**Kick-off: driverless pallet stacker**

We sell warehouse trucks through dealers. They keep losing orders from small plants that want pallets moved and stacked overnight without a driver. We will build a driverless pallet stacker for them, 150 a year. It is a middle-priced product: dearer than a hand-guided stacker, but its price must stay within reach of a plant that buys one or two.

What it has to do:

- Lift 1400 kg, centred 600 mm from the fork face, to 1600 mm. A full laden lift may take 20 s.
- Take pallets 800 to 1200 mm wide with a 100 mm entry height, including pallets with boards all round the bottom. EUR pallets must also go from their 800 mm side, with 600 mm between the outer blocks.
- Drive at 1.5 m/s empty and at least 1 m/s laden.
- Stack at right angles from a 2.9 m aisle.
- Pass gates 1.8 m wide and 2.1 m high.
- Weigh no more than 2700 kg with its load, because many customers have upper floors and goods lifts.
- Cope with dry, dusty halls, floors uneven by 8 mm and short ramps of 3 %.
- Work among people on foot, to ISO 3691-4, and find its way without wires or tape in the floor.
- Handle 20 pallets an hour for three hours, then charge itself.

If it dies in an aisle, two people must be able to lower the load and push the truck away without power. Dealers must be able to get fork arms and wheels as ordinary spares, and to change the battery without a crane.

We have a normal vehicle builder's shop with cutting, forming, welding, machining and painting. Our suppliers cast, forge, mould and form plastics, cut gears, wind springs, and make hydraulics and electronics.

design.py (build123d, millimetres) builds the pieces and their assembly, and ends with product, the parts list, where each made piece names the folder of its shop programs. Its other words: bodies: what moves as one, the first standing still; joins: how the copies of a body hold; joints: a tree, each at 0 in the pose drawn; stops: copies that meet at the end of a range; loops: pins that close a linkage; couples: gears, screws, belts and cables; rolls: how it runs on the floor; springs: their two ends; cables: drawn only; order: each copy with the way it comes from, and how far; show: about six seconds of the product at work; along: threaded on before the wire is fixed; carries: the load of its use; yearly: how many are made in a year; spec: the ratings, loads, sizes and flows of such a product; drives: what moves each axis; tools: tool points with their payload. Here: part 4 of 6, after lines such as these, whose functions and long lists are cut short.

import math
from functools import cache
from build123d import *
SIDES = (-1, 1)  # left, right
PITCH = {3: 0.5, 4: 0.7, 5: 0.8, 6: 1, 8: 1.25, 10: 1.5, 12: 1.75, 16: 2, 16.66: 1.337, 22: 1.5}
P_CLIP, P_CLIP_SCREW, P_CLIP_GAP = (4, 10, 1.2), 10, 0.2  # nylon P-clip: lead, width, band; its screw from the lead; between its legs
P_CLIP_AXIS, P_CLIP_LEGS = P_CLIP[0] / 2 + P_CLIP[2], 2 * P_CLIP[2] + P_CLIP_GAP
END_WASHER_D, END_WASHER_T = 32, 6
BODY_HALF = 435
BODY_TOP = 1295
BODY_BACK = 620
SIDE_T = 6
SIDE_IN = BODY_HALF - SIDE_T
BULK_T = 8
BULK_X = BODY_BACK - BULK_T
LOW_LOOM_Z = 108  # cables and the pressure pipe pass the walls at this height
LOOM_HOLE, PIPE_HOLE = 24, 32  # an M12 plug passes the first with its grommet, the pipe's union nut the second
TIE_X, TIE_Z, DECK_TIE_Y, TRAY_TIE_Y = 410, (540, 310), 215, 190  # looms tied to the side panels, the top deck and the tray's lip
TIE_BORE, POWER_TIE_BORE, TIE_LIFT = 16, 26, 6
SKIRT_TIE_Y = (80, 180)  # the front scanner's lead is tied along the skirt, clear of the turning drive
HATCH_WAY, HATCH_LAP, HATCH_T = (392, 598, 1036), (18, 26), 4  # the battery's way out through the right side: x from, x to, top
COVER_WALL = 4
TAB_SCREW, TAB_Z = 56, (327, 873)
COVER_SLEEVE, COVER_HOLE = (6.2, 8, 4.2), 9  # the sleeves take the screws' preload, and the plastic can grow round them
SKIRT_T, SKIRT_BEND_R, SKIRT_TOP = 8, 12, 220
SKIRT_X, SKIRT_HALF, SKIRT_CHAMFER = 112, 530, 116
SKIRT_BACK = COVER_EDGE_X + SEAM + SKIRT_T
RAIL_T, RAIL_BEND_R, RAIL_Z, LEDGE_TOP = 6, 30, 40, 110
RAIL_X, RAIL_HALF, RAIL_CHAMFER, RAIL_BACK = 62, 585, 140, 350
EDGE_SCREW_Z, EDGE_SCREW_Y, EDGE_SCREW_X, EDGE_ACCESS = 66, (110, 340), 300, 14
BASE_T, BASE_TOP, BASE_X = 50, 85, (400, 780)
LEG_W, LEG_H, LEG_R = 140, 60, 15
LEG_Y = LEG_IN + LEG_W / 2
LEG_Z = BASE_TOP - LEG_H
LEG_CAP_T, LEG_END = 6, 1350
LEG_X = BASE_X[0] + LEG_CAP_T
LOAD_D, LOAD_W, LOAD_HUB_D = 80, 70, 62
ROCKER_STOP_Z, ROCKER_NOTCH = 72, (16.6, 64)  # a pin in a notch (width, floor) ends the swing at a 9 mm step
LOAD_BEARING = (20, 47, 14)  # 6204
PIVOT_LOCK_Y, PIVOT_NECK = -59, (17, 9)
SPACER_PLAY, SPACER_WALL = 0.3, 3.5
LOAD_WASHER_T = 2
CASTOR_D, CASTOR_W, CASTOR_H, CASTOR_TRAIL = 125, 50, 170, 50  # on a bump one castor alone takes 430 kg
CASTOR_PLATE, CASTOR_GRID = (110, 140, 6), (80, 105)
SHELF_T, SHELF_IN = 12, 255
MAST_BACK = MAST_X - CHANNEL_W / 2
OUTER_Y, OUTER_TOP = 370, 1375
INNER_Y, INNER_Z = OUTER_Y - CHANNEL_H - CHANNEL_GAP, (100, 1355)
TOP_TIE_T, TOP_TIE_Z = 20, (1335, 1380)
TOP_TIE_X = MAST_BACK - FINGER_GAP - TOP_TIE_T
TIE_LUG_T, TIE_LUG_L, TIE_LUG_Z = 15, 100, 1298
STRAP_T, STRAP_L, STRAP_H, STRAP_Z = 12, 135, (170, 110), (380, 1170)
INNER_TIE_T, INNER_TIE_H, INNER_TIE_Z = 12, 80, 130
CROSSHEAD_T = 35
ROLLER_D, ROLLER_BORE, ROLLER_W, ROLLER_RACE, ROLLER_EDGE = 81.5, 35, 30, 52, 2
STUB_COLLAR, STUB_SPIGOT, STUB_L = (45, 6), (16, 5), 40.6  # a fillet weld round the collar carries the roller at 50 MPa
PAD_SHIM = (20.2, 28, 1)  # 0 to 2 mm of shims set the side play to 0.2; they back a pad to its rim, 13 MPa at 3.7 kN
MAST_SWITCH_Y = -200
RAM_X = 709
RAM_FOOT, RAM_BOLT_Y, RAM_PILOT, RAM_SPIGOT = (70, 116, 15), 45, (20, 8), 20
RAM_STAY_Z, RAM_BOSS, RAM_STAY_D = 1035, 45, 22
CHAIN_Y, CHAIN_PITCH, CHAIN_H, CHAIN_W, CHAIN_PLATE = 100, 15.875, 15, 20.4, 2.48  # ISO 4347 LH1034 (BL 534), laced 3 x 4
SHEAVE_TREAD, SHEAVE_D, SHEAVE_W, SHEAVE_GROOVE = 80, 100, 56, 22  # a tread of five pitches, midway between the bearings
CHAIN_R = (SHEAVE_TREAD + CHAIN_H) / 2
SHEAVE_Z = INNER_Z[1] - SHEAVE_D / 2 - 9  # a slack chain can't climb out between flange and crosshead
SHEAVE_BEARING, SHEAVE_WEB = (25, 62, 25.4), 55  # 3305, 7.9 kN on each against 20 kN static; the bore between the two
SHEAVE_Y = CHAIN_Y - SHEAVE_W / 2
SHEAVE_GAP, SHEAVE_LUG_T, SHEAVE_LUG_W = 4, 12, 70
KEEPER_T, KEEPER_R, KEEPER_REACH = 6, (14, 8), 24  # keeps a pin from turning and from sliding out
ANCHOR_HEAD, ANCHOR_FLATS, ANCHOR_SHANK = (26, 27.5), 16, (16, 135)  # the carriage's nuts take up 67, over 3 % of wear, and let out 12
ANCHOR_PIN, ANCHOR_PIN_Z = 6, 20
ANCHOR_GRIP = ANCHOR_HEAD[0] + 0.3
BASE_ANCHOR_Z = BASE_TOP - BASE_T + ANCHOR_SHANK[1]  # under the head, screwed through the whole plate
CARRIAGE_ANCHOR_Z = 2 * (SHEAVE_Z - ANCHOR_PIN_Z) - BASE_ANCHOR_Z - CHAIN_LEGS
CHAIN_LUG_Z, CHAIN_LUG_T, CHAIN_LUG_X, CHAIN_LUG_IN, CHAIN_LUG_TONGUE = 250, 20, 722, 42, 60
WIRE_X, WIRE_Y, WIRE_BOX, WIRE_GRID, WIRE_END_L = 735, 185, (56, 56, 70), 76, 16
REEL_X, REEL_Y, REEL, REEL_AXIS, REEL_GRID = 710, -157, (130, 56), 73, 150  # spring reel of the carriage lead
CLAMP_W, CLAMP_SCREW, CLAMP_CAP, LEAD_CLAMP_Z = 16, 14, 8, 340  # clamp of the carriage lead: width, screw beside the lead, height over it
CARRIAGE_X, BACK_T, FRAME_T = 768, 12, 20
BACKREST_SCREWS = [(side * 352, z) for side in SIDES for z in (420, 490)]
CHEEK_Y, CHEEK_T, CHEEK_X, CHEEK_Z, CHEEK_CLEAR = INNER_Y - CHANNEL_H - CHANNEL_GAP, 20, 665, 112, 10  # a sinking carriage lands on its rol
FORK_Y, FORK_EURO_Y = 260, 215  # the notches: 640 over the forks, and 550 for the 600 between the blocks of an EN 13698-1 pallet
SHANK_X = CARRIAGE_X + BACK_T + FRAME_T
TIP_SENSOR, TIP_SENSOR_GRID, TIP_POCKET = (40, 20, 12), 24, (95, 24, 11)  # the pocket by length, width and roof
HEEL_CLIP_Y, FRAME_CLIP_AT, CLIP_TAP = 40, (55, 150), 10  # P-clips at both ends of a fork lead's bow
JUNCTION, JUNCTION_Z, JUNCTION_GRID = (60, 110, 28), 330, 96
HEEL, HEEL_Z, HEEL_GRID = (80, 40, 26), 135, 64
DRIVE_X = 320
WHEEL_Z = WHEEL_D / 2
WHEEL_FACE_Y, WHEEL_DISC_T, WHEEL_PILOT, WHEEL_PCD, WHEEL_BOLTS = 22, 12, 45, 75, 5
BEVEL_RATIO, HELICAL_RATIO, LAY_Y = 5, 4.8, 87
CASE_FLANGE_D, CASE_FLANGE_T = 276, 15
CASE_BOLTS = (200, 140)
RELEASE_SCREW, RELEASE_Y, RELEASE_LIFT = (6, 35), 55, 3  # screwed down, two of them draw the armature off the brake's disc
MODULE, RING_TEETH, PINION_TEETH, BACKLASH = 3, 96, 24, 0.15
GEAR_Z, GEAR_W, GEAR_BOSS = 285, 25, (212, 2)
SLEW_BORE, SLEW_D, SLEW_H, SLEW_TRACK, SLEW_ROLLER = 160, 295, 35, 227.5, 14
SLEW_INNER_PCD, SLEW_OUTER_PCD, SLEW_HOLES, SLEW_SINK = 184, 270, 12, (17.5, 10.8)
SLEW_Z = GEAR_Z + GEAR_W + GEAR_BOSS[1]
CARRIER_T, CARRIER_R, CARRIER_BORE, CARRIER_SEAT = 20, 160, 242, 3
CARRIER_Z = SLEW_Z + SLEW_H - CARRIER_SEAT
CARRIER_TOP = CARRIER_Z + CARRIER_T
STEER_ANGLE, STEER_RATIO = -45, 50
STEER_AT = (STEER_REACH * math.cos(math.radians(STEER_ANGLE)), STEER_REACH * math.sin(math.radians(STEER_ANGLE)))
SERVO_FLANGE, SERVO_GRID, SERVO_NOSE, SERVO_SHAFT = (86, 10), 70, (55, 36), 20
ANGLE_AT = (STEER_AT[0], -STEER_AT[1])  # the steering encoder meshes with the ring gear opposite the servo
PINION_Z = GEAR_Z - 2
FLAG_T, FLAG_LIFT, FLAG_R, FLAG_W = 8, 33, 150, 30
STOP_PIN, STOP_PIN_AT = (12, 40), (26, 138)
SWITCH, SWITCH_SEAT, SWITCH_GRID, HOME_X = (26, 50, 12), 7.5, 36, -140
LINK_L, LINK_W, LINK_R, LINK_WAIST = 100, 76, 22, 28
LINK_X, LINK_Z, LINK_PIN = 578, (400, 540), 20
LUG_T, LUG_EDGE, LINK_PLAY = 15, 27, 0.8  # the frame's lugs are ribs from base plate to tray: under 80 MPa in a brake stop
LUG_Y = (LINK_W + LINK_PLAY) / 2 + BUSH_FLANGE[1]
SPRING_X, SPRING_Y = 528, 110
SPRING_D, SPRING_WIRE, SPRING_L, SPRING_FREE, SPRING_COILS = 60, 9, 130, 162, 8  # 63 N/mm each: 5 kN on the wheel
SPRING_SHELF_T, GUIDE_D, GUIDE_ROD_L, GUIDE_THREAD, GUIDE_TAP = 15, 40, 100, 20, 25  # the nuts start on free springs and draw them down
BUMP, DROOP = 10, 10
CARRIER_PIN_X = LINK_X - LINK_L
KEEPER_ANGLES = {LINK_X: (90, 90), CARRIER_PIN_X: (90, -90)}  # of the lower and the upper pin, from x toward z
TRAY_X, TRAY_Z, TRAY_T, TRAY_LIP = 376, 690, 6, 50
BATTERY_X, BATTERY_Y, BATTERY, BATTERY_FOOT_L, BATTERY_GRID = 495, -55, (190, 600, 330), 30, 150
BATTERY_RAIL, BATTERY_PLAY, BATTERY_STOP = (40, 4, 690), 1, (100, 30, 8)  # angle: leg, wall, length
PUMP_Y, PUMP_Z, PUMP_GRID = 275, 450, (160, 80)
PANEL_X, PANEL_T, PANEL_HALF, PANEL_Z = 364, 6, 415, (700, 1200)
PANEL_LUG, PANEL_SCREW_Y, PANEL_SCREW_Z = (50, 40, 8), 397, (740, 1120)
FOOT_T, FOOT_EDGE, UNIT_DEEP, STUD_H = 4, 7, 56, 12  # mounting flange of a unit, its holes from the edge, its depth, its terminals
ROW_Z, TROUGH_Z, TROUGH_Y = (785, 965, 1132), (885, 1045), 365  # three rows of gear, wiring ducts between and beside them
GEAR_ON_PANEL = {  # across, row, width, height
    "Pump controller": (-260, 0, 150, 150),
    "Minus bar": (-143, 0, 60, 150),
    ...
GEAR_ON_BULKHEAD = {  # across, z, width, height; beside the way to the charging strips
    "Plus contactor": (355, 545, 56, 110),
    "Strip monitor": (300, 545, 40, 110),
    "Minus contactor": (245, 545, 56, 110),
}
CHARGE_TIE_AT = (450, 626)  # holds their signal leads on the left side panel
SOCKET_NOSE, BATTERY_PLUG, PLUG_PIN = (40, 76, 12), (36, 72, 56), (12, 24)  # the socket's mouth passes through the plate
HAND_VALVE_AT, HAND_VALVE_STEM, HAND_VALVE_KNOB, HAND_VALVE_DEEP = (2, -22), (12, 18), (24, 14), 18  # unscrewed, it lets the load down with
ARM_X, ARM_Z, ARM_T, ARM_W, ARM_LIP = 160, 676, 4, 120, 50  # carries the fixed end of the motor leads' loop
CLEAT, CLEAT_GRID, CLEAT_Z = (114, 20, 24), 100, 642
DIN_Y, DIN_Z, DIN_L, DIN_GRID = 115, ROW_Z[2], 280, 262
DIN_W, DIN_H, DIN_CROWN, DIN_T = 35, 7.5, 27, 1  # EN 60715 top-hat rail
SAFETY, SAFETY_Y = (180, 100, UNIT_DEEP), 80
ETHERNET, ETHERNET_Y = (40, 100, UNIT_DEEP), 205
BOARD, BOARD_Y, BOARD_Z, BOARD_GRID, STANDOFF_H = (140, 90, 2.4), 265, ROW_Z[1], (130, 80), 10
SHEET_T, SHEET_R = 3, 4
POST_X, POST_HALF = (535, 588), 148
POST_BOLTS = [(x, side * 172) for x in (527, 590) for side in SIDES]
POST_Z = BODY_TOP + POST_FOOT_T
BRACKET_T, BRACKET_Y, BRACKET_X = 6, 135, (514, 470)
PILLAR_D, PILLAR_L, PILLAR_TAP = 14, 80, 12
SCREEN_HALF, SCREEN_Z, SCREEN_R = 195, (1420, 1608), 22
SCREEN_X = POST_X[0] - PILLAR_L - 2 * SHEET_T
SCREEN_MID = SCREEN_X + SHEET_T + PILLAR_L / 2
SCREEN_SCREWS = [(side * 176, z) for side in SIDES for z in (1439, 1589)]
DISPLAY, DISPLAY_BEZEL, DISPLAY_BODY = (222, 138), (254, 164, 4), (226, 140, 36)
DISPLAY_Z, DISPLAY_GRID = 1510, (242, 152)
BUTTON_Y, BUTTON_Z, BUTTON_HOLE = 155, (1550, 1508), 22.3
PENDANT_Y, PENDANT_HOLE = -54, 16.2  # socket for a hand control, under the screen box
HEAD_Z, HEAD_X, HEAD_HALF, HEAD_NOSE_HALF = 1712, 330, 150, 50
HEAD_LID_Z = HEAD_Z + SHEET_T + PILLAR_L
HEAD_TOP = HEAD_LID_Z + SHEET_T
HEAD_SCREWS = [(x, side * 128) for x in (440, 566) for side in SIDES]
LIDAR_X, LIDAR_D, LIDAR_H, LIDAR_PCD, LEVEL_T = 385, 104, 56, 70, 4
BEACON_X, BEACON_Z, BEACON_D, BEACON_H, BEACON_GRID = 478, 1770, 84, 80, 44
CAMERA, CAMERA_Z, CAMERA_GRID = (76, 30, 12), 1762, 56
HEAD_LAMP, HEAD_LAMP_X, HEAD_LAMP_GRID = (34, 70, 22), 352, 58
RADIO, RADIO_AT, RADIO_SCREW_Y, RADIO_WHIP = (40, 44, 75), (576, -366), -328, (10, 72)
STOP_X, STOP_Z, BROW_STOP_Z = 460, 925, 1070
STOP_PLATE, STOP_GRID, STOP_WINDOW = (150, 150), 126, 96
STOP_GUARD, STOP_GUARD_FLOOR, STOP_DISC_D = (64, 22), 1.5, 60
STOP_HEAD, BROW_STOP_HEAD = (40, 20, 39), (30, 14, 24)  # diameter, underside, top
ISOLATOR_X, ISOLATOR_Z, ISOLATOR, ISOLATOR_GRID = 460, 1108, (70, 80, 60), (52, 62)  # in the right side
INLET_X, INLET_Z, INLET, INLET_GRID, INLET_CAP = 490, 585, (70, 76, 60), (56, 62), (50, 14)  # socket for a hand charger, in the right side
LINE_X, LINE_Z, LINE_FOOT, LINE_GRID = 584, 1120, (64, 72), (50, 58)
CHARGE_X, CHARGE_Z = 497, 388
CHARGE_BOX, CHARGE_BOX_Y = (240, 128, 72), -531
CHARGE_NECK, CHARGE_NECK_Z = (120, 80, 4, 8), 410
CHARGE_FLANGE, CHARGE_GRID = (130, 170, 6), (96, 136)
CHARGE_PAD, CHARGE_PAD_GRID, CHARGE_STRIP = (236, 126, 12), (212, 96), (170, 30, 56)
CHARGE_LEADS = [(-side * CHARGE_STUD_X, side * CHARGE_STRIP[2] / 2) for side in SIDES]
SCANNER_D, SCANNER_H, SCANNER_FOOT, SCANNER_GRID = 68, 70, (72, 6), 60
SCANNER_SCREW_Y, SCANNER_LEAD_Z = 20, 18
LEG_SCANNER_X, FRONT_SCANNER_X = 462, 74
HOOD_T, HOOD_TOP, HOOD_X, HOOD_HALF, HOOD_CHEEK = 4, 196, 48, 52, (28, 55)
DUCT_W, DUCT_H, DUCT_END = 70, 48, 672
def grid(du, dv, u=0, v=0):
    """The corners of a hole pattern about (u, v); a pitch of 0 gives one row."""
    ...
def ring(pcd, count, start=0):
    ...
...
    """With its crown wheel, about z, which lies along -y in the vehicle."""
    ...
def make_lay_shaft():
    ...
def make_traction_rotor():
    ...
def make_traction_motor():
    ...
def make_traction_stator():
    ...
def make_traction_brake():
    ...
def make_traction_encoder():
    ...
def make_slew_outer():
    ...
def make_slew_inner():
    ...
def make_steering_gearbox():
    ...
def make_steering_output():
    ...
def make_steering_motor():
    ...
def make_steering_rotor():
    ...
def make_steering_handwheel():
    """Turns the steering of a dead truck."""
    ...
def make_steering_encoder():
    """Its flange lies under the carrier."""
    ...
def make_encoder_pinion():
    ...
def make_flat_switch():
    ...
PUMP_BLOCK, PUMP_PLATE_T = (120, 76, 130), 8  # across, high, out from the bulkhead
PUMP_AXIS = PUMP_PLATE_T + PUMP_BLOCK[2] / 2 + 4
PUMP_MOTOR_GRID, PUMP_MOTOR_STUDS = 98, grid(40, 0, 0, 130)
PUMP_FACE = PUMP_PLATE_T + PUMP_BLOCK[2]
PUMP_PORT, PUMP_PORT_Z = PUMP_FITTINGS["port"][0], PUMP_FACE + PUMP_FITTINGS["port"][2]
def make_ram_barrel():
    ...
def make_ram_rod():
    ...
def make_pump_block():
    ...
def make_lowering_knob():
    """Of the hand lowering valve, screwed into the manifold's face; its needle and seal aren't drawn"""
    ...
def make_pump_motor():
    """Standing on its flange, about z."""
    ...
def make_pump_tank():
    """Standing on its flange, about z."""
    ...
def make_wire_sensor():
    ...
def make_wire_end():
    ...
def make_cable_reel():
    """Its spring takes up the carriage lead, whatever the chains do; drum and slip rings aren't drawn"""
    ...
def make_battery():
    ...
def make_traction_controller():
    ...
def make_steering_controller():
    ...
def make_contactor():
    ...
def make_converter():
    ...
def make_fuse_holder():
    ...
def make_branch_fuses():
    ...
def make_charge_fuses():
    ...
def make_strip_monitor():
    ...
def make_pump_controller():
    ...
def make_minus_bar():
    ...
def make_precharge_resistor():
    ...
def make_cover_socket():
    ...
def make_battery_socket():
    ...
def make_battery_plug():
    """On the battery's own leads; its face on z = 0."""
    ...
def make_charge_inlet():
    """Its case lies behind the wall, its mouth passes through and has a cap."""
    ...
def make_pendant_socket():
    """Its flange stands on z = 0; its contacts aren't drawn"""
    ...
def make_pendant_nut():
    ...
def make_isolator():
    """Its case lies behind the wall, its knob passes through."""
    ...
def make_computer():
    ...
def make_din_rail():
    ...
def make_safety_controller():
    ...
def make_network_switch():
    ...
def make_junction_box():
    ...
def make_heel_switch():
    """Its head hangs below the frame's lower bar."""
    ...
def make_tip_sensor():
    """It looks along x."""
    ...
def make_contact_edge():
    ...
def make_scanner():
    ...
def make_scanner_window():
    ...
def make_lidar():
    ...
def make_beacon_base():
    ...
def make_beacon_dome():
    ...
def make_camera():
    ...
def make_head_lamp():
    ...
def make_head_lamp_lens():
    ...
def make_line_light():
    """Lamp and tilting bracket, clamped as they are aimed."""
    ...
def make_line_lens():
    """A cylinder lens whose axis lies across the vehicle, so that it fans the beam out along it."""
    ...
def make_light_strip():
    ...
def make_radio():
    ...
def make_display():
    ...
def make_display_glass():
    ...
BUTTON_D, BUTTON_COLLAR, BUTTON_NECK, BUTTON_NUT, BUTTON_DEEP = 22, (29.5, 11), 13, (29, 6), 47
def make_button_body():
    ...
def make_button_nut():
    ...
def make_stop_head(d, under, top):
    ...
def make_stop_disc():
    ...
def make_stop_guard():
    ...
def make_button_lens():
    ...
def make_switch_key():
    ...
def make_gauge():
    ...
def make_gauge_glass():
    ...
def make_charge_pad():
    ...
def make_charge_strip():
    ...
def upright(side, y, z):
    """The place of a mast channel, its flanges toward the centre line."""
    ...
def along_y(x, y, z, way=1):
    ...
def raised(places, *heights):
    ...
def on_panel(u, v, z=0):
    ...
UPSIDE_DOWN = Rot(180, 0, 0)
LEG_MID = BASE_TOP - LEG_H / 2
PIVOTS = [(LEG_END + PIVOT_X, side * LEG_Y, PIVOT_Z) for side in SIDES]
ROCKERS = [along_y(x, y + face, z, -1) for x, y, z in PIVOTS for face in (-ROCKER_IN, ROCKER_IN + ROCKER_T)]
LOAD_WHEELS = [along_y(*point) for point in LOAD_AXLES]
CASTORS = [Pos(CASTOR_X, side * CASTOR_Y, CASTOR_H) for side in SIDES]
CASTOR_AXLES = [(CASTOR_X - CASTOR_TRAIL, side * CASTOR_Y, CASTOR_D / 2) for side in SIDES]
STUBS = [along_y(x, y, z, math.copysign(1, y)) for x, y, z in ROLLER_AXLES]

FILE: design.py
SHEAVES = [along_y(RAM_X, side * SHEAVE_Y, SHEAVE_Z, side) for side in SIDES]
SHEAVE_OUTSIDE = SHEAVE_W + SHEAVE_GAP + SHEAVE_LUG_T
SHEAVE_PINS = [on((RAM_X, side * (SHEAVE_Y + SHEAVE_OUTSIDE), SHEAVE_Z), (0, -side, 0), (1, 0, 0)) for side in SIDES]
BASE_ANCHORS = [(RAM_X - CHAIN_R, side * CHAIN_Y, BASE_ANCHOR_Z) for side in SIDES]
CARRIAGE_ANCHORS = [(RAM_X + CHAIN_R, side * CHAIN_Y, CARRIAGE_ANCHOR_Z) for side in SIDES]
CHAIN_PINS = [on((x, y - ANCHOR_HEAD[0] / 2, z + ANCHOR_PIN_Z), (0, 1, 0), (0, 0, -1)) for x, y, z in BASE_ANCHORS + CARRIAGE_ANCHORS]
LEAD_CLAMP = along_y(REEL_X, CHEEK_T - CHEEK_Y, LEAD_CLAMP_Z)
CABLE_REEL = Pos(REEL_X, REEL_Y, BASE_TOP)
RAM = Pos(RAM_X, 0, BASE_TOP)
RAM_HEAD = Pos(RAM_X, 0, INNER_Z[1] + CROSSHEAD_T)
PUMP = on_front(BULK_X, PUMP_Y, PUMP_Z)
PUMP_TOP = Pos(BULK_X - PUMP_AXIS, PUMP_Y, PUMP_Z + PUMP_BLOCK[1] / 2)
PUMP_BOTTOM = PUMP_TOP * Pos(0, 0, -PUMP_BLOCK[1]) * UPSIDE_DOWN
UNIONS = [on_front(RAM_X - RAM_BOSS, 0, LOW_LOOM_Z), PUMP * Pos(*PUMP_PORT, PUMP_PORT_Z)]
WIRE_SENSOR = Pos(WIRE_X, WIRE_Y, BASE_TOP) * Rot(0, 0, 90)
MAST_SWITCHES = [crosswise(BODY_BACK) * Pos(MAST_SWITCH_Y, z) for z in MAST_SWITCH_Z]
FORKS = [Pos(SHANK_X, side * FORK_Y, 0) for side in SIDES]
TIP_SENSORS = [place * Pos(TIP_SENSOR_X, 0, POCKET_Z) * UPSIDE_DOWN for place in FORKS]
JUNCTION_BOX = crosswise(CARRIAGE_X + BACK_T) * Pos(0, JUNCTION_Z)
HEEL_SWITCH = crosswise(SHANK_X) * Pos(0, HEEL_Z)
HEEL_CLIPS = [on((SHANK_X, side * (FORK_Y - HEEL_CLIP_Y), FORK_LEAD_Z), (-1, 0, 0), (0, 0, 1)) for side in SIDES]
FRAME_CLIPS = [on((SHANK_X, side * FRAME_CLIP_AT[0], FRAME_CLIP_AT[1]), (1, 0, 0), (0, side, 0)) for side in SIDES]

DRIVE = Pos(DRIVE_X, 0, 0)
WHEEL = along_y(DRIVE_X, 0, WHEEL_Z, -1)
SERVO_AXIS = (DRIVE_X + STEER_AT[0], STEER_AT[1], CARRIER_TOP)
SERVO = Pos(*SERVO_AXIS)
MESH = Rot(0, 0, 180 / PINION_TEETH)
PINION = Pos(*SERVO_AXIS[:2], PINION_Z) * MESH
ANGLE_AXIS = (DRIVE_X + ANGLE_AT[0], ANGLE_AT[1], CARRIER_Z)
FLAG_Z = SLEW_Z + SLEW_H + FLAG_LIFT
HOME_SWITCH = DRIVE * Pos(HOME_X, 0, CARRIER_TOP)
LINK_PINS = [along_y(x, LUG_Y + LUG_T, z, -1) * Rot(0, 0, angle) for x, angles in KEEPER_ANGLES.items() for z, angle in zip(LINK_Z, angles)]
SPRINGS = [Pos(SPRING_X, side * SPRING_Y, CARRIER_TOP) for side in SIDES]

BATTERY_FOOT = Pos(BATTERY_X, BATTERY_Y, TRAY_Z + BATTERY_RAIL[1])
UNITS = {name: on_panel(across, ROW_Z[row]) for name, (across, row, *_) in GEAR_ON_PANEL.items()}
UNITS |= {"Safety controller": on_panel(SAFETY_Y, DIN_Z), "Network switch": on_panel(ETHERNET_Y, DIN_Z), "Board": on_panel(BOARD_Y, BOARD_Z, STANDOFF_H)}
UNITS |= {name: on_front(BULK_X, -across, z) for name, (across, z, *_) in GEAR_ON_BULKHEAD.items()}
UNIT_SCREWS, CHARGE_GEAR_SCREWS = ([screw for name in gear for screw in screws([UNITS[name]], unit_screws(name), FOOT_T)] for gear in (GEAR_ON_PANEL, GEAR_ON_BULKHEAD))
PLUG = UNITS["Battery socket"] * Pos(0, 0, -SOCKET_NOSE[2])
LEAD_CLEAT = on_front(ARM_X, 0, CLEAT_Z)
POST_MID, TRAY_TIE_Z = sum(POST_X) / 2, TRAY_Z - TRAY_LIP + 18
TIES = [along_y(TIE_X, side * SIDE_IN, z, -side) for side in SIDES for z in TIE_Z] + [Pos(POST_MID, side * DECK_TIE_Y, BODY_TOP - SIDE_T) * UPSIDE_DOWN for side in SIDES]
CHARGE_TIE = on((CHARGE_TIE_AT[0], -SIDE_IN, CHARGE_TIE_AT[1]), (0, 1, 0), (0, 0, 1))
SKIRT_TIES = [on((SKIRT_X + SKIRT_T, y, FRONT_LEAD_HEIGHT), (1, 0, 0), (0, 0, 1)) for y in SKIRT_TIE_Y]

SCREEN = on_front(SCREEN_X, 0, 0)
TOUCH_SCREEN = SCREEN * Pos(0, DISPLAY_Z)
BUTTONS = [SCREEN * Pos(side * BUTTON_Y, z) for side in SIDES for z in BUTTON_Z]  # two buttons, key switch, charge gauge
PENDANT = Pos(SCREEN_MID, PENDANT_Y, SCREEN_Z[0]) * UPSIDE_DOWN
LIDAR = Pos(LIDAR_X, 0, HEAD_TOP + LEVEL_T)
BEACON = on_side(-1, BEACON_X, HEAD_HALF, BEACON_Z)
HEAD_CAMERA = on_front(HEAD_X, 0, CAMERA_Z)
LAMP = Pos(HEAD_LAMP_X, 0, HEAD_Z) * UPSIDE_DOWN
HEAD_CLIP = HEAD_CHEEK * Pos(0, P_CLIP_SCREW, -SHEET_T) * Rot(0, 0, -90) * UPSIDE_DOWN
RADIO_FOOT = Pos(*RADIO_AT, BODY_TOP)
STOP_PLATES = [on_side(side, STOP_X, y, STOP_Z) for side, y in zip(SIDES, (BODY_HALF, BODY_HALF + HATCH_T))]
STOPS = [*raised(STOP_PLATES, SHEET_T), on_front(BROW_X, 0, BROW_STOP_Z)]
LINE_LIGHTS = [on_side(side, LINE_X, BODY_HALF, LINE_Z) for side in SIDES]
ISOLATOR_SEAT = on_side(1, ISOLATOR_X, SIDE_IN, ISOLATOR_Z)
INLET_SEAT = on_side(1, INLET_X, SIDE_IN, INLET_Z)
CHARGE_FOOT = on_side(-1, CHARGE_X, BODY_HALF, CHARGE_NECK_Z)
CHARGE = on_side(-1, CHARGE_X, -CHARGE_BOX_Y, CHARGE_Z)
PAD = CHARGE * Pos(0, 0, CHARGE_BOX[2])
SCANNERS = [*[Pos(LEG_SCANNER_X, side * LEG_Y, BASE_TOP) for side in SIDES], Pos(FRONT_SCANNER_X, 0, HOOD_TOP - HOOD_T) * UPSIDE_DOWN]
SCANNER_ROOFS = [place * Rot(0, 0, 90 - 90 * side) for side, place in zip(SIDES, SCANNERS)]
EDGE_SCREWS = [*[on((RAIL_X + RAIL_T, y, z), (1, 0, 0)) for y, z in EDGE_FRONT_SCREWS], *[along_y(EDGE_SCREW_X, side * (RAIL_HALF - RAIL_T), EDGE_SCREW_Z, -side) for side in SIDES]]

if __name__ == "__main__":
    assembly = Compound(children=[
        # Welded frame
        Pos(0, 0, BASE_TOP) * make_base_plate(),  # Base plate-1
        *[Pos(LEG_X, side * LEG_Y, LEG_MID) * make_leg() for side in SIDES],  # Leg
        *[crosswise(BASE_X[0]) * Pos(side * LEG_Y, LEG_MID) * make_leg_cap() for side in SIDES],  # Leg cap
        *[Pos(LEG_END, side * LEG_Y, LEG_Z) * make_leg_tip() for side in SIDES],  # Leg tip
        crosswise(BULK_X) * make_bulkhead(),  # Bulkhead-1
        Location() * make_left_side(),  # Left side-1
        Location() * make_right_side(),  # Right side-1
        Pos(0, 0, BODY_TOP) * make_top_deck(),  # Top deck-1
        Location() * make_skirt(),  # Skirt-1
        Pos(0, 0, SKIRT_TOP) * make_skirt_deck(),  # Skirt deck-1
        *[crosswise(SKIRT_BACK - SKIRT_T) * Pos(side * (SKIRT_HALF - SKIRT_T + BODY_HALF) / 2, 0) * make_skirt_end() for side in SIDES],  # Skirt end
        *[Pos(0, 0, CASTOR_H + SHELF_T / 2) * Rot(90 - 90 * side, 0, 0) * make_castor_shelf() for side in SIDES],  # Castor shelf
        Location() * make_bumper_rail(),  # Bumper rail-1
        Pos(0, 0, LEDGE_TOP) * make_bumper_ledge(),  # Bumper ledge-1
        Location() * make_scanner_hood(),  # Scanner hood-1
        *[Pos(LEG_SCANNER_X, side * BODY_HALF, BASE_TOP) * Rot(0, 0, 90 - 90 * side) * make_cable_duct() for side in SIDES],  # Cable duct
        *[on_side(side, LEG_SCANNER_X, DUCT_END, BASE_TOP) * make_duct_end() for side in SIDES],  # Duct end
        Location() * make_battery_tray(),  # Battery tray-1
        *[Pos(BATTERY_X, BATTERY_Y, TRAY_Z) * Rot(0, 0, turn) * Pos(-BATTERY[0] / 2 - BATTERY_PLAY - BATTERY_RAIL[1], 0) * make_battery_rail() for turn in (0, 180)],  # Battery rail
        along_y(BATTERY_X, BATTERY_Y - BATTERY[1] / 2, TRAY_Z + BATTERY_STOP[1] / 2, -1) * make_battery_stop(),  # Battery stop-1
        Location() * make_lead_arm(),  # Lead arm-1
        *[crosswise(PANEL_X + PANEL_T) * Pos(0, z) * Rot(0, 0, 90 - 90 * side) * make_panel_lug() for side in SIDES for z in PANEL_SCREW_Z],  # Panel lug
        *[place * make_cover_tab() for place in TABS],  # Cover tab
        *[upright(side, OUTER_Y, BASE_TOP) * make_outer_channel() for side in SIDES],  # Outer channel
        crosswise(TOP_TIE_X) * Pos(0, sum(TOP_TIE_Z) / 2) * make_top_tie(),  # Top tie-1
        *[lengthwise(side * (OUTER_Y + TIE_LUG_T), TIE_LUG_T) * make_tie_lug() for side in SIDES],  # Tie lug
        *[lengthwise(side * (OUTER_Y + STRAP_T), STRAP_T) * Pos(BODY_BACK, z) * make_mast_strap() for side in SIDES for z in STRAP_Z],  # Mast strap
        *[lengthwise(side * (LUG_Y + LUG_T), LUG_T) * make_frame_lug() for side in SIDES],  # Frame lug
        *[Pos(0, side * SPRING_Y, CARRIER_TOP + SPRING_L + SPRING_SHELF_T / 2) * Rot(90 + 90 * side, 0, 0) * make_spring_shelf() for side in SIDES],  # Spring shelf
        # Load wheels and castors
        *[place * make_load_hub() for place in LOAD_WHEELS],  # Load hub
        *[place * make_load_tyre() for place in LOAD_WHEELS],  # Load tyre
        *[place * make_inner_ring(LOAD_BEARING) for place in raised(LOAD_WHEELS, -LOAD_W / 2, LOAD_W / 2 - LOAD_BEARING[2])],  # Load bearing inner
        *[place * make_outer_ring(LOAD_BEARING) for place in raised(LOAD_WHEELS, -LOAD_W / 2, LOAD_W / 2 - LOAD_BEARING[2])],  # Load bearing outer
        *[place * make_load_spacer() for place in raised(LOAD_WHEELS, LOAD_BEARING[2] - LOAD_W / 2)],  # Load spacer
        *[place * make_load_washer() for place in raised(LOAD_WHEELS, -LOAD_W / 2 - LOAD_WASHER_T, LOAD_W / 2)],  # Load washer
        *[place * make_load_axle() for place in LOAD_WHEELS],  # Load axle
        *[place * make_rocker() for place in ROCKERS],  # Rocker
        *[place * make_rocker_bush() for place in ROCKERS],  # Rocker bush
        *[along_y(*point) * make_rocker_pin() for point in PIVOTS],  # Rocker pin
        *[Pos(x, y + PIVOT_LOCK_Y, z + PIVOT_NECK[0] / 2 + 30) * make_set_screw(8, 30) for x, y, z in PIVOTS],  # Axle set screw
        *[along_y(x, y + LEG_W / 2, ROCKER_STOP_Z, -1) * make_stop_pin() for x, y, _ in PIVOTS],  # Rocker stop
        *[place * make_castor_plate() for place in CASTORS],  # Castor plate
        *[place * make_castor_fork() for place in CASTORS],  # Castor fork
        *[along_y(*point) * make_castor_wheel() for point in CASTOR_AXLES],  # Castor wheel
        *[place * make_cap_screw(10, 16) for place in screws(CASTORS, grid(*CASTOR_GRID), -CASTOR_PLATE[2], True)],  # Castor screw

        # Inner mast
        *[upright(side, INNER_Y, INNER_Z[0]) * make_inner_channel() for side in SIDES],  # Inner channel
        crosswise(MAST_BACK - INNER_TIE_T) * Pos(0, INNER_TIE_Z + INNER_TIE_H / 2) * make_inner_tie(),  # Inner tie-1
        Pos(0, 0, INNER_Z[1]) * make_crosshead(),  # Crosshead-1
        *[lengthwise(side * (SHEAVE_Y + y), SHEAVE_LUG_T) * Pos(RAM_X, SHEAVE_Z) * make_sheave_lug() for side in SIDES for y in (-SHEAVE_GAP, SHEAVE_OUTSIDE)],  # Sheave lug
        *[place * make_roller_stub() for place in STUBS],  # Roller stub
        *[place * make_mast_roller_inner() for place in raised(STUBS, STUB_COLLAR[1])],  # Roller inner
        *[place * make_mast_roller() for place in raised(STUBS, STUB_COLLAR[1])],  # Mast roller
        *[place * make_circlip(ROLLER_BORE) for place in raised(STUBS, STUB_COLLAR[1] + ROLLER_W)],  # Roller circlip
        *[place * make_pad_shim() for place in raised(STUBS, STUB_L)],  # Pad shim
        *[place * make_side_pad() for place in raised(STUBS, STUB_L + PAD_SHIM[2])],  # Side pad
        *[place * make_sheave() for place in SHEAVES],  # Sheave
        *[place * make_inner_ring(SHEAVE_BEARING) for place in raised(SHEAVES, 0, SHEAVE_W - SHEAVE_BEARING[2])],  # Sheave bearing inner
        *[place * make_outer_ring(SHEAVE_BEARING) for place in raised(SHEAVES, 0, SHEAVE_W - SHEAVE_BEARING[2])],  # Sheave bearing outer
        *[place * make_sheave_spacer() for place in raised(SHEAVES, SHEAVE_BEARING[2])],  # Sheave spacer
        *[place * make_sheave_washer() for place in raised(SHEAVES, SPACER_PLAY / 2 - SHEAVE_GAP, SHEAVE_W)],  # Sheave washer
        *[place * make_sheave_pin() for place in SHEAVE_PINS],  # Sheave pin
        # Ram, pump and chain anchors
        RAM * make_ram_barrel(),  # Ram barrel-1
        RAM * make_ram_rod(),  # Ram rod-1
        *[place * make_cap_screw(10, 35) for place in screws([RAM], grid(0, 2 * RAM_BOLT_Y), RAM_FOOT[2])],  # Ram foot screw
        on((BODY_BACK, 0, RAM_STAY_Z), (1, 0, 0)) * make_ram_stay(),  # Ram stay-1
        on_front(BULK_X, 0, RAM_STAY_Z) * make_cap_screw(10, 70),  # Ram stay screw-1
        *[place * make_end_washer() for place in (RAM_HEAD, PINION * UPSIDE_DOWN)],  # End washer
        *[place * make_cap_screw(10, 25) for place in raised((RAM_HEAD, PINION * UPSIDE_DOWN), END_WASHER_T)],  # End screw
        PUMP * make_pump_block(),  # Pump block-1
        PUMP * Pos(*HAND_VALVE_AT, PUMP_FACE) * make_lowering_knob(),  # Lowering knob-1
        PUMP_TOP * make_pump_motor(),  # Pump motor-1
        *[place * make_cap_screw(6, 20) for place in screws([PUMP_TOP, PUMP_BOTTOM], grid(PUMP_MOTOR_GRID, PUMP_MOTOR_GRID), PUMP_PLATE_T)],  # Pump flange screw
        PUMP_BOTTOM * make_pump_tank(),  # Pump tank-1
        *[place * make_cap_screw(8, 16) for place in screws([PUMP], grid(*PUMP_GRID), PUMP_PLATE_T)],  # Pump screw
        *[place * make_pipe_union() for place in UNIONS],  # Pipe union
        Location() * make_pressure_pipe(),  # Pressure pipe-1
        *[Pos(*point) * make_chain_anchor() for point in BASE_ANCHORS + CARRIAGE_ANCHORS],  # Chain anchor
        *[Pos(x, y, z + ANCHOR_PIN_Z) * make_chain_link() for x, y, z in BASE_ANCHORS + CARRIAGE_ANCHORS],  # Chain link
        *[place * make_chain_pin() for place in CHAIN_PINS],  # Chain pin
        *[place * make_e_clip() for place in raised(CHAIN_PINS, ANCHOR_GRIP)],  # Chain pin clip
        *[Pos(x, y, BASE_TOP) * make_nut(16) for x, y, _ in BASE_ANCHORS],  # Base anchor nut
        *[Pos(x, y, z) * make_nut(16) for z in (CHAIN_LUG_Z + CHAIN_LUG_T, CHAIN_LUG_Z - NUT[16][1]) for x, y, _ in CARRIAGE_ANCHORS],  # Carriage anchor nut
        WIRE_SENSOR * make_wire_sensor(),  # Height sensor-1
        *[place * make_cap_screw(6, 16) for place in screws([WIRE_SENSOR], grid(WIRE_GRID, 0), FOOT_T)],  # Height sensor screw
        Pos(WIRE_X, WIRE_Y, CHAIN_LUG_Z) * UPSIDE_DOWN * make_wire_end(),  # Wire end-1
        *[place * make_flat_switch() for place in (*MAST_SWITCHES, HOME_SWITCH)],  # Proximity switch
        *[place * make_cap_screw(4, 12) for place in screws((*MAST_SWITCHES, HOME_SWITCH), grid(0, SWITCH_GRID), SWITCH_SEAT)],  # Switch screw
        *[crosswise(BULK_X) * Pos(y, z) * make_grommet(LOOM_HOLE, BULK_T) for y, z in BULK_LEADS],  # Bulkhead grommet
        *[on_side(side, LEG_SCANNER_X, SIDE_IN, LOW_LOOM_Z) * make_grommet(LOOM_HOLE, SIDE_T) for side in SIDES],  # Side grommet
        *[along_y(LEG_SCANNER_X, side * (DUCT_END + SHEET_T), SCANNER_LEAD_HEIGHT, -side) * make_grommet(LOOM_HOLE, SHEET_T) for side in SIDES],  # Duct grommet
        *[on_front(SKIRT_X + SKIRT_T, y, z) * make_grommet(LOOM_HOLE, SKIRT_T) for y, z in SKIRT_LEADS],  # Skirt grommet
        *[along_y(x, BODY_HALF, z, -1) * make_access_plug() for x, z in ACCESS_HOLES],  # Access plug
        *[place * make_tie_mount(TIE_BORE) for place in (*TIES, CHARGE_TIE, *SKIRT_TIES)],  # Tie mount
        *[on((TRAY_X, side * TRAY_TIE_Y, TRAY_TIE_Z), (-1, 0, 0), (0, 0, 1)) * make_tie_mount(POWER_TIE_BORE) for side in SIDES],  # Power tie mount
        CABLE_REEL * make_cable_reel(),  # Cable reel-1
        *[place * make_cap_screw(6, 16) for place in screws([CABLE_REEL], grid(0, REEL_GRID), FOOT_T)],  # Reel screw
        LEAD_CLAMP * make_lead_clamp(),  # Carriage clamp-1
        LEAD_CLAMP * Pos(CLAMP_SCREW, 0, CLAMP_REACH + CLAMP_CAP) * make_cap_screw(5, 40),  # Carriage clamp screw-1
        # Carriage and forks
        crosswise(CARRIAGE_X) * make_carriage_back(),  # Carriage back-1
        crosswise(CARRIAGE_X + BACK_T) * make_fork_frame(),  # Fork frame-1
        *[lengthwise(side * CHEEK_Y, CHEEK_T) * make_carriage_cheek() for side in SIDES],  # Carriage cheek
        *[Pos(0, 0, CHAIN_LUG_Z + CHAIN_LUG_T / 2) * Rot(90 - 90 * side, 0, 0) * make_chain_lug() for side in SIDES],  # Chain lug
        *[place * make_fork() for place in FORKS],  # Fork
        *[place * Pos(LATCH_X, 0) * make_latch_body() for place in FORKS],  # Latch body
        *[place * Pos(LATCH_X, 0) * make_fork_latch() for place in FORKS],  # Fork latch
        crosswise(CARRIAGE_X) * make_backrest(),  # Backrest-1
        *[place * make_cap_screw(10, 30) for place in screws([crosswise(SHANK_X)], BACKREST_SCREWS, 0)],  # Backrest screw
        *[place * make_tip_sensor() for place in TIP_SENSORS],  # Tip sensor
        *[place * make_cap_screw(4, 16) for place in screws(TIP_SENSORS, grid(TIP_SENSOR_GRID, 0), TIP_SENSOR[2] - 4)],  # Tip sensor screw
        JUNCTION_BOX * make_junction_box(),  # Junction box-1
        *[place * make_cap_screw(5, 12) for place in screws([JUNCTION_BOX], grid(0, JUNCTION_GRID), FOOT_T)],  # Junction box screw
        HEEL_SWITCH * make_heel_switch(),  # Pallet switch-1
        *[place * make_cap_screw(6, 16) for place in screws([HEEL_SWITCH], grid(HEEL_GRID, 0), FOOT_T)],  # Pallet switch screw
        *[place * make_p_clip() for place in HEEL_CLIPS + FRAME_CLIPS],  # Fork lead clip
        *[place * make_cap_screw(4, 10) for place in screws(HEEL_CLIPS + FRAME_CLIPS, [(P_CLIP_SCREW, 0)], P_CLIP_LEGS)],  # Fork clip screw
        # Sprung carrier
        DRIVE * Pos(0, 0, CARRIER_Z) * make_carrier(),  # Carrier-1
        *[lengthwise(side * (LUG_Y + LUG_T), LUG_T) * make_carrier_lug() for side in SIDES],  # Carrier lug
        *[lengthwise(LINK_W / 2, LINK_W) * Pos(LINK_X - LINK_L / 2, z) * make_link() for z in LINK_Z],  # Link
        *[along_y(x, side * LINK_W / 2, z, side) * make_bush() for z in LINK_Z for side in SIDES for x in (LINK_X, CARRIER_PIN_X)],  # Link bush
        *[place * make_link_pin() for place in LINK_PINS],  # Link pin
        *[place * make_pin_keeper() for place in raised(SHEAVE_PINS + LINK_PINS, -KEEPER_T)],  # Pin keeper
        *[place * make_cap_screw(6, 16) for place in screws(SHEAVE_PINS + LINK_PINS, [(KEEPER_REACH, 0)], -KEEPER_T, True)],  # Keeper screw
        *[place * make_spring() for place in SPRINGS],  # Drive spring
        *[place * make_spring_guide() for place in SPRINGS],  # Spring guide
        *[place * make_cap_screw(12, 40) for place in screws(SPRINGS, [(0, 0)], -CARRIER_T, True)],  # Guide screw
        *[place * make_threaded_rod(12, GUIDE_ROD_L) for place in raised(SPRINGS, SPRING_L - BUMP - GUIDE_THREAD + GUIDE_ROD_L)],  # Guide stud
        *[place * make_nut(12) for k in (0, 1) for place in raised(SPRINGS, SPRING_L + SPRING_SHELF_T + DROOP + k * NUT[12][1])],  # Guide nut
        # Steering
        DRIVE * Pos(0, 0, SLEW_Z) * make_slew_outer(),  # Slewing ring outer-1
        DRIVE * Pos(0, 0, SLEW_Z) * make_slew_inner(),  # Slewing ring inner-1
        *[place * make_cap_screw(10, 40) for place in screws([DRIVE], ring(SLEW_OUTER_PCD, SLEW_HOLES), SLEW_Z + SLEW_SINK[1], True)],  # Slewing ring screw
        DRIVE * Pos(0, 0, GEAR_Z) * make_ring_gear(),  # Ring gear-1
        *[place * make_cap_screw(10, 35) for place in screws([DRIVE], ring(SLEW_INNER_PCD, SLEW_HOLES), GEAR_Z + SLEW_SINK[1], True)],  # Ring gear screw
        PINION * make_pinion(),  # Pinion-1
        SERVO * make_steering_gearbox(),  # Steering gearbox-1
        SERVO * make_steering_motor(),  # Steering motor-1
        SERVO * make_steering_rotor(),  # Steering rotor-1
        SERVO * make_steering_handwheel(),  # Steering handwheel-1
        SERVO * MESH * make_steering_output(),  # Steering output-1
        *[place * make_cap_screw(6, 25) for place in screws([SERVO], grid(SERVO_GRID, SERVO_GRID), SERVO_FLANGE[1])],  # Steering motor screw
        Pos(*ANGLE_AXIS) * Rot(0, 0, STEER_ANGLE) * make_steering_encoder(),  # Steering encoder-1
        Pos(*ANGLE_AXIS) * MESH * make_encoder_pinion(),  # Encoder pinion-1
        *[place * make_cap_screw(5, 30) for place in screws([DRIVE], ANGLE_SCREWS, CARRIER_TOP)],  # Steering encoder screw
        DRIVE * Pos(0, 0, FLAG_Z) * make_steering_flag(),  # Steering flag-1
        *[DRIVE * Pos(x, y, SLEW_Z + SLEW_H) * make_flag_sleeve() for x, y in FLAG_SCREWS],  # Flag sleeve
        *[place * make_cap_screw(10, 55) for place in screws([DRIVE], FLAG_SCREWS, FLAG_Z + FLAG_T)],  # Flag screw
        *[DRIVE * Pos(x, y, FLAG_Z + FLAG_T - STOP_PIN[1]) * make_stop_pin() for x, y in grid(0, 2 * STOP_PIN_AT[1], STOP_PIN_AT[0])],  # Stop pin
        # Traction
        DRIVE * make_gear_case(),  # Gear case-1
        along_y(DRIVE_X, WHEEL_SEAL[2], WHEEL_Z) * make_wheel_seal(),  # Wheel seal-1
        along_y(DRIVE_X, WHEEL_BEARINGS[0][2], WHEEL_Z) * make_wheel_bearing(),  # Wheel bearing-1
        along_y(DRIVE_X, WHEEL_BEARINGS[1][2], WHEEL_Z) * make_wheel_tail_bearing(),  # Wheel tail bearing-1
        *[DRIVE * Pos(0, LAY_Y, z) * make_lay_bearing() for _, _, z, _ in LAY_BEARINGS],  # Lay bearing
        *[DRIVE * Pos(0, 0, z) * make_motor_bearing() for z in MOTOR_BEARING_Z],  # Motor bearing
        WHEEL * make_wheel_shaft(),  # Wheel shaft-1
        DRIVE * Pos(0, LAY_Y) * make_lay_shaft(),  # Lay shaft-1
        DRIVE * make_traction_rotor(),  # Traction rotor-1
        DRIVE * make_traction_stator(),  # Traction stator-1
        DRIVE * make_traction_motor(),  # Traction motor-1
        DRIVE * make_traction_brake(),  # Traction brake-1
        *[place * make_cap_screw(*RELEASE_SCREW) for place in screws([DRIVE], RELEASE_SCREWS, BRAKE_TOP + RELEASE_LIFT)],  # Brake release screw
        DRIVE * make_traction_encoder(),  # Traction encoder-1
        *[place * make_cap_screw(12, 35) for place in screws([DRIVE], grid(*CASE_BOLTS), GEAR_Z - CASE_FLANGE_T, True)],  # Gear case screw
        WHEEL * make_drive_hub(),  # Drive hub-1
        WHEEL * make_drive_tyre(),  # Drive tyre-1
        *[place * make_cap_screw(12, 30) for place in screws([WHEEL], ring(WHEEL_PCD, WHEEL_BOLTS), WHEEL_DISC_T - WHEEL_FACE_Y)],  # Wheel screw
        # Battery and controller plate
        BATTERY_FOOT * make_battery(),  # Battery-1
        *[place * make_cap_screw(8, 16) for place in screws([BATTERY_FOOT], grid(BATTERY_GRID, 0, 0, BATTERY_SCREW_Y), FOOT_T)],  # Battery screw
        PLUG * make_battery_plug(),  # Battery plug-1
        lengthwise(BODY_HALF + HATCH_T, HATCH_T) * make_battery_hatch(),  # Battery hatch-1
        *[along_y(x, BODY_HALF + HATCH_T, z) * make_button_screw(6, 12) for x, z in HATCH_SCREWS],  # Hatch screw
        on_panel(0, 0, -PANEL_T) * make_controller_plate(),  # Controller plate-1
        *[on_panel(side * PANEL_SCREW_Y, z) * make_cap_screw(8, 16) for side in SIDES for z in PANEL_SCREW_Z],  # Plate screw
        UNITS["Traction controller"] * make_traction_controller(),  # Traction controller-1
        UNITS["Steering controller"] * make_steering_controller(),  # Steering controller-1
        UNITS["Pump controller"] * make_pump_controller(),  # Pump controller-1
        *[UNITS[f"{name} contactor"] * make_contactor() for name in ("Main", "Plus", "Minus")],  # Contactor
        UNITS["Strip monitor"] * make_strip_monitor(),  # Strip monitor-1
        UNITS["Precharge resistor"] * make_precharge_resistor(),  # Precharge resistor-1
        UNITS["Minus bar"] * make_minus_bar(),  # Minus bar-1
        UNITS["Battery socket"] * make_battery_socket(),  # Battery socket-1
        UNITS["Cover socket"] * make_cover_socket(),  # Cover socket-1
        UNITS["Converter"] * make_converter(),  # Converter-1
        UNITS["Main fuse"] * make_fuse_holder(),  # Fuse holder-1
        UNITS["Pump fuse"] * make_fuse_holder(),  # Pump fuse-1
        UNITS["Branch fuses"] * make_branch_fuses(),  # Branch fuses-1
        UNITS["Charge fuses"] * make_charge_fuses(),  # Charge fuses-1
        UNITS["Computer"] * make_computer(),  # Computer-1
        *[place * make_cap_screw(5, 10) for place in UNIT_SCREWS],  # Unit screw
        *[place * make_cap_screw(5, 10) for place in CHARGE_GEAR_SCREWS],  # Charge gear screw
        on_panel(DIN_Y, DIN_Z) * make_din_rail(),  # Top-hat rail-1
        *[on_panel(u, v, DIN_T) * make_button_screw(5, 8) for u, v in grid(DIN_GRID, 0, DIN_Y, DIN_Z)],  # Rail screw
        UNITS["Safety controller"] * make_safety_controller(),  # Safety controller-1
        UNITS["Network switch"] * make_network_switch(),  # Network switch-1
        UNITS["Board"] * make_board(),  # Board-1
        *[on_panel(u, v) * make_standoff() for u, v in grid(*BOARD_GRID, BOARD_Y, BOARD_Z)],  # Standoff
        *[place * make_button_screw(3, 6) for place in screws([UNITS["Board"]], grid(*BOARD_GRID), BOARD[2])],  # Board screw
        *[on_panel(0, z) * make_row_duct() for z in TROUGH_Z],  # Row duct
        *[on_panel(side * TROUGH_Y, sum(PANEL_Z) / 2) * Rot(0, 0, 90) * make_side_duct() for side in SIDES],  # Side duct
        *[crosswise(PANEL_X) * Pos(-u, z) * make_grommet(LOOM_HOLE, PANEL_T) for u, z in ISOLATOR_LEADS],  # Plate grommet
        LEAD_CLEAT * make_lead_cleat(),  # Lead cleat-1
        *[place * make_cap_screw(5, 30) for place in screws([LEAD_CLEAT], grid(CLEAT_GRID, 0), CLEAT[2])],  # Cleat screw
        # Post with screen box and head
        Pos(0, 0, BODY_TOP) * make_post_foot(),  # Post foot-1
        *[Pos(x, y, POST_Z) * make_cap_screw(6, 14) for x, y in POST_BOLTS],  # Post screw
        Location() * make_post(),  # Post-1
        crosswise(POST_X[1] - SHEET_T) * Pos(0, (POST_Z + HEAD_Z) / 2) * make_post_back(),  # Post back-1
        *[along_y(0, y + BRACKET_T / 2, 0, -1) * make_screen_bracket() for y in (-BRACKET_Y, 0, BRACKET_Y)],  # Screen bracket
        crosswise(POST_X[0] - SHEET_T) * make_screen_back(),  # Screen back-1
        Pos(SCREEN_X + SHEET_T, 0, 0) * make_screen_wrap(),  # Screen wrap-1
        Pos(SCREEN_MID, 0, SCREEN_Z[0]) * make_screen_floor(),  # Screen floor-1
        PENDANT * make_pendant_socket(),  # Pendant socket-1
        PENDANT * Pos(0, 0, -SHEET_T) * make_pendant_nut(),  # Pendant nut-1
        *[place * make_pillar() for place in screws([SCREEN], SCREEN_SCREWS, -SHEET_T - PILLAR_L) + screws([Location()], HEAD_SCREWS, HEAD_Z + SHEET_T)],  # Pillar
        SCREEN * Pos(0, 0, -SHEET_T) * make_screen_front(),  # Screen front-1
        *[place * make_button_screw(5, 12) for place in screws([SCREEN], SCREEN_SCREWS, 0) + screws([Location()], HEAD_SCREWS, HEAD_TOP)],  # Pillar screw
        TOUCH_SCREEN * make_display(),  # Display-1
        TOUCH_SCREEN * Pos(0, 0, DISPLAY_BEZEL[2] - 2) * make_display_glass(),  # Display glass-1
        *[place * make_button_screw(3, 8) for place in screws([TOUCH_SCREEN], grid(*DISPLAY_GRID), DISPLAY_BEZEL[2])],  # Display screw
        *[place * make_button_body() for place in BUTTONS[:2]],  # Button
        *[place * make_button_lens() for place in BUTTONS[:2]],  # Button lens
        BUTTONS[2] * make_button_body(),  # Key switch-1
        BUTTONS[2] * make_switch_key(),  # Key-1
        BUTTONS[3] * make_gauge(),  # Gauge-1
        BUTTONS[3] * make_gauge_glass(),  # Gauge glass-1
        *[place * make_button_nut() for place in raised(BUTTONS + STOPS[:2], -SHEET_T) + raised(STOPS[2:], -COVER_WALL - 0.05)],  # Button nut
        Pos(0, 0, HEAD_Z) * make_head_floor(),  # Head floor-1

        Location() * make_head_wall(),  # Head wall-1
        crosswise(POST_X[1] - SHEET_T) * Pos(0, HEAD_LID_Z - PILLAR_L / 2) * make_head_back(),  # Head back-1
        Pos(0, 0, HEAD_LID_Z) * make_head_lid(),  # Head lid-1
        LIDAR * Pos(0, 0, -LEVEL_T) * make_levelling_plate(),  # Levelling plate-1
        LIDAR * make_lidar(),  # Lidar-1
        *[place * make_cap_screw(5, 16) for place in screws([LIDAR], ring(LIDAR_PCD, 3), -LEVEL_T - SHEET_T, True)],  # Lidar screw
        BEACON * make_beacon_base(),  # Beacon base-1
        BEACON * make_beacon_dome(),  # Beacon dome-1
        *[place * make_cap_screw(4, 12) for place in screws([BEACON], grid(BEACON_GRID, 0), -SHEET_T, True)],  # Beacon screw
        HEAD_CAMERA * make_camera(),  # Camera-1
        *[place * make_cap_screw(4, 10) for place in screws([HEAD_CAMERA], grid(CAMERA_GRID, 0), -SHEET_T, True)],  # Camera screw
        LAMP * make_head_lamp(),  # Head lamp-1
        LAMP * make_head_lamp_lens(),  # Head lamp lens-1
        *[place * make_button_screw(3, 8) for place in screws([LAMP], grid(0, HEAD_LAMP_GRID), FOOT_T)],  # Head lamp screw
        HEAD_CLIP * make_p_clip(),  # Head clip-1
        HEAD_CHEEK * make_button_screw(4, 12),  # Head clip screw-1
        HEAD_CLIP * Pos(P_CLIP_SCREW, 0, P_CLIP_LEGS) * make_nut(4),  # Head clip nut-1
        RADIO_FOOT * make_radio(),  # Radio-1
        *[place * make_button_screw(5, 10) for place in screws([RADIO_FOOT], RADIO_SCREWS, FOOT_T)],  # Radio screw
        # Cover and fittings on the outside
        Location() * make_cover(),  # Cover-1
        *[place * make_cover_sleeve() for place in screws(TABS, [(TAB_SCREW, 0)], 0)],  # Cover sleeve
        *[place * make_button_screw(6, 12) for place in screws(TABS, [(TAB_SCREW, 0)], COVER_SLEEVE[2])],  # Cover screw
        STRIP_PLACE * make_light_strip(),  # Light strip-1
        *[place * make_stop_plate() for place in STOP_PLATES],  # Stop plate
        *[place * make_button_screw(5, 10) for place in screws(STOP_PLATES, grid(STOP_GRID, STOP_GRID), SHEET_T)],  # Stop plate screw
        *[place * make_stop_guard() for place in STOPS[:2]],  # Stop guard
        *[place * make_button_body() for place in raised(STOPS[:2], STOP_GUARD_FLOOR)],  # Stop button
        *[place * make_stop_head(*STOP_HEAD) for place in raised(STOPS[:2], STOP_GUARD_FLOOR)],  # Stop head
        STOPS[2] * make_stop_disc(),  # Stop disc-1
        STOPS[2] * Pos(0, 0, STOP_GUARD_FLOOR) * make_button_body(),  # Brow stop button-1
        STOPS[2] * Pos(0, 0, STOP_GUARD_FLOOR) * make_stop_head(*BROW_STOP_HEAD),  # Brow stop head-1
        ISOLATOR_SEAT * make_isolator(),  # Isolator-1
        *[place * make_button_screw(5, 16) for place in screws([ISOLATOR_SEAT], grid(*ISOLATOR_GRID), SIDE_T)],  # Isolator screw
        INLET_SEAT * make_charge_inlet(),  # Charge inlet-1
        *[place * make_button_screw(5, 16) for place in screws([INLET_SEAT], grid(*INLET_GRID), SIDE_T)],  # Inlet screw
        *[place * make_line_light() for place in LINE_LIGHTS],  # Line light
        *[place * make_line_lens() for place in LINE_LIGHTS],  # Line lens
        *[place * make_button_screw(5, 10) for place in screws(LINE_LIGHTS, grid(*LINE_GRID), FOOT_T)],  # Line light screw
        CHARGE_FOOT * make_charge_flange(),  # Charge flange-1
        CHARGE_FOOT * Pos(0, 0, CHARGE_FLANGE[2]) * make_charge_neck(),  # Charge neck-1
        CHARGE * make_charge_back(),  # Charge back-1
        CHARGE * make_charge_box(),  # Charge box-1
        *[place * make_cap_screw(6, 12) for place in screws([CHARGE_FOOT], grid(*CHARGE_GRID), -SIDE_T, True)],  # Charge flange screw
        PAD * make_charge_pad(),  # Charge pad-1
        *[PAD * Rot(0, 0, 90 + 90 * side) * Pos(0, -CHARGE_STRIP[2] / 2, CHARGE_PAD[2] - 5) * make_charge_strip() for side in SIDES],  # Charge strip
        *[place * make_nut(8) for k in (0, 1) for place in screws([PAD], CHARGE_LEADS, -k * NUT[8][1], True)],  # Charge strip nut
        *[place * make_clinch_nut() for place in screws([PAD], grid(*CHARGE_PAD_GRID), -SHEET_T, True)],  # Charge pad nut
        *[place * make_cap_screw(5, 12) for place in screws([PAD], grid(*CHARGE_PAD_GRID), CHARGE_PAD[2] / 2)],  # Charge pad screw
        *[place * make_scanner() for place in SCANNERS],  # Scanner
        *[place * make_scanner_window() for place in SCANNERS],  # Scanner window
        *[place * make_cap_screw(5, 12) for place in screws(SCANNERS[:2], grid(SCANNER_GRID, SCANNER_GRID), SCANNER_FOOT[1])],  # Leg scanner screw
        *[place * make_scanner_roof() for place in SCANNER_ROOFS],  # Scanner roof
        *[place * make_clinch_nut() for place in screws(SCANNER_ROOFS, ROOF_SCREWS, DUCT_H - SHEET_T, True)],  # Scanner roof nut
        *[place * make_button_screw(5, 10) for place in screws(SCANNER_ROOFS, ROOF_SCREWS, DUCT_H + SHEET_T)],  # Scanner roof screw
        *[place * make_button_screw(5, 12) for place in screws(SCANNERS[2:], grid(0, 2 * SCANNER_SCREW_Y), -HOOD_T, True)],  # Front scanner screw
        Location() * make_contact_edge(),  # Contact edge-1
        *[place * make_cap_screw(6, 16) for place in EDGE_SCREWS],  # Edge screw
    ])


# ---------------------------------------------------------------- parts list

S235, S355, C45, FREE_CUT = "mild steel S235", "structural steel S355", "steel C45", "free-cutting steel 11SMnPb30"
GREY, ZINC, BLACKENED, BLACK = "#47454b paint", "zinc steel", "blackened steel", "black plastic"


def thread(d, start, end, male=False):
    return {"male": male, "d": d, "pitch": PITCH[d], "from": list(start), "to": list(end)}


def tapped(d, points, z0, z1):
    return [thread(d, (u, v, z0), (u, v, z1)) for u, v in points]


def made(material, finish, counts):
    return {name: (count, {"folder": name.lower().replace(" ", "_"), "material": material, "finish": finish}) for name, count in counts.items()}


def standard(size, counts):
    return {name: (count, {"bought": size}) for name, count in counts.items()}


def unit(description, count, parts):
    """A bought unit; each part has its material, finish and grams, and perhaps threads."""
    keys = ("material", "finish", "grams", "threads")
    return {name: (count * (part[0] if isinstance(part[0], int) else 1), {"bought": description, **dict(zip(keys, part[isinstance(part[0], int):]))}) for name, part in parts.items()}


BUTTON_THREAD = [thread(BUTTON_D, (0, 0, 0), (0, 0, -BUTTON_NECK), True)]
EDGE_THREADS = [thread(6, place.position - Plane(place).z_dir * RAIL_T, place.position - Plane(place).z_dir * (RAIL_T + 12)) for place in EDGE_SCREWS]

PARTS = {
    **made(S355, GREY, {
        "Base plate": 1, "Leg": 2, "Leg tip": 2, "Bulkhead": 1, "Castor shelf": 2, "Outer channel": 2, "Top tie": 1, "Tie lug": 2, "Mast strap": 4, "Frame lug": 2,
        "Spring shelf": 2, "Inner channel": 2, "Inner tie": 1, "Crosshead": 1, "Sheave lug": 4, "Roller stub": 8, "Carriage back": 1, "Fork frame": 1,
        "Carriage cheek": 2, "Chain lug": 2, "Backrest": 1, "Rocker": 4, "Carrier": 1, "Carrier lug": 2, "Link": 2}),
    **made(S235, GREY, {
        "Leg cap": 2, "Left side": 1, "Right side": 1, "Top deck": 1, "Skirt": 1, "Skirt deck": 1, "Skirt end": 2, "Bumper rail": 1, "Bumper ledge": 1,
        "Scanner hood": 1, "Cable duct": 2, "Duct end": 2, "Battery tray": 1, "Panel lug": 4, "Cover tab": 4, "Post foot": 1, "Post": 1, "Post back": 1,
        "Screen bracket": 3, "Screen back": 1, "Screen wrap": 1, "Screen floor": 1, "Screen front": 1, "Pillar": 8, "Head floor": 1, "Head wall": 1,
        "Head back": 1, "Head lid": 1, "Stop plate": 2, "Charge flange": 1, "Charge neck": 1, "Charge back": 1, "Charge box": 1,
        "Battery rail": 2, "Battery stop": 1, "Battery hatch": 1, "Lead arm": 1, "Scanner roof": 2}),
    **made(S235, ZINC, {"Steering flag": 1, "Pressure pipe": 1}),
    **made(S355, BLACKENED, {"Sheave pin": 2, "Link pin": 4, "Pin keeper": 6}),
    **made(C45, BLACKENED, {"Load axle": 4, "Rocker pin": 2, "Sheave": 2, "Chain anchor": 4, "Ring gear": 1, "Pinion": 1}),
    **made(FREE_CUT, BLACKENED, {"Load spacer": 4, "Load washer": 8, "Sheave spacer": 2, "Sheave washer": 4, "Ram stay": 1, "End washer": 2, "Spring guide": 2, "Flag sleeve": 2}),
    **made("spring steel", BLACKENED, {"Drive spring": 2}),
    **made("acetal (POM)", "white plastic", {"Side pad": 8}),
    **made("aluminium 5052-H32", "aluminium", {"Controller plate": 1, "Levelling plate": 1}),
    **made("ABS", "#e8a400 plastic", {"Cover": 1}),
    **made("FR4", "green plastic", {"Board": 1}),
    **standard("ISO4762 M4x10", {"Camera screw": 2, "Fork clip screw": 4}),
    **standard("ISO4762 M4x12", {"Switch screw": 6, "Beacon screw": 2}),
    **standard("ISO4762 M4x16", {"Tip sensor screw": 4}),
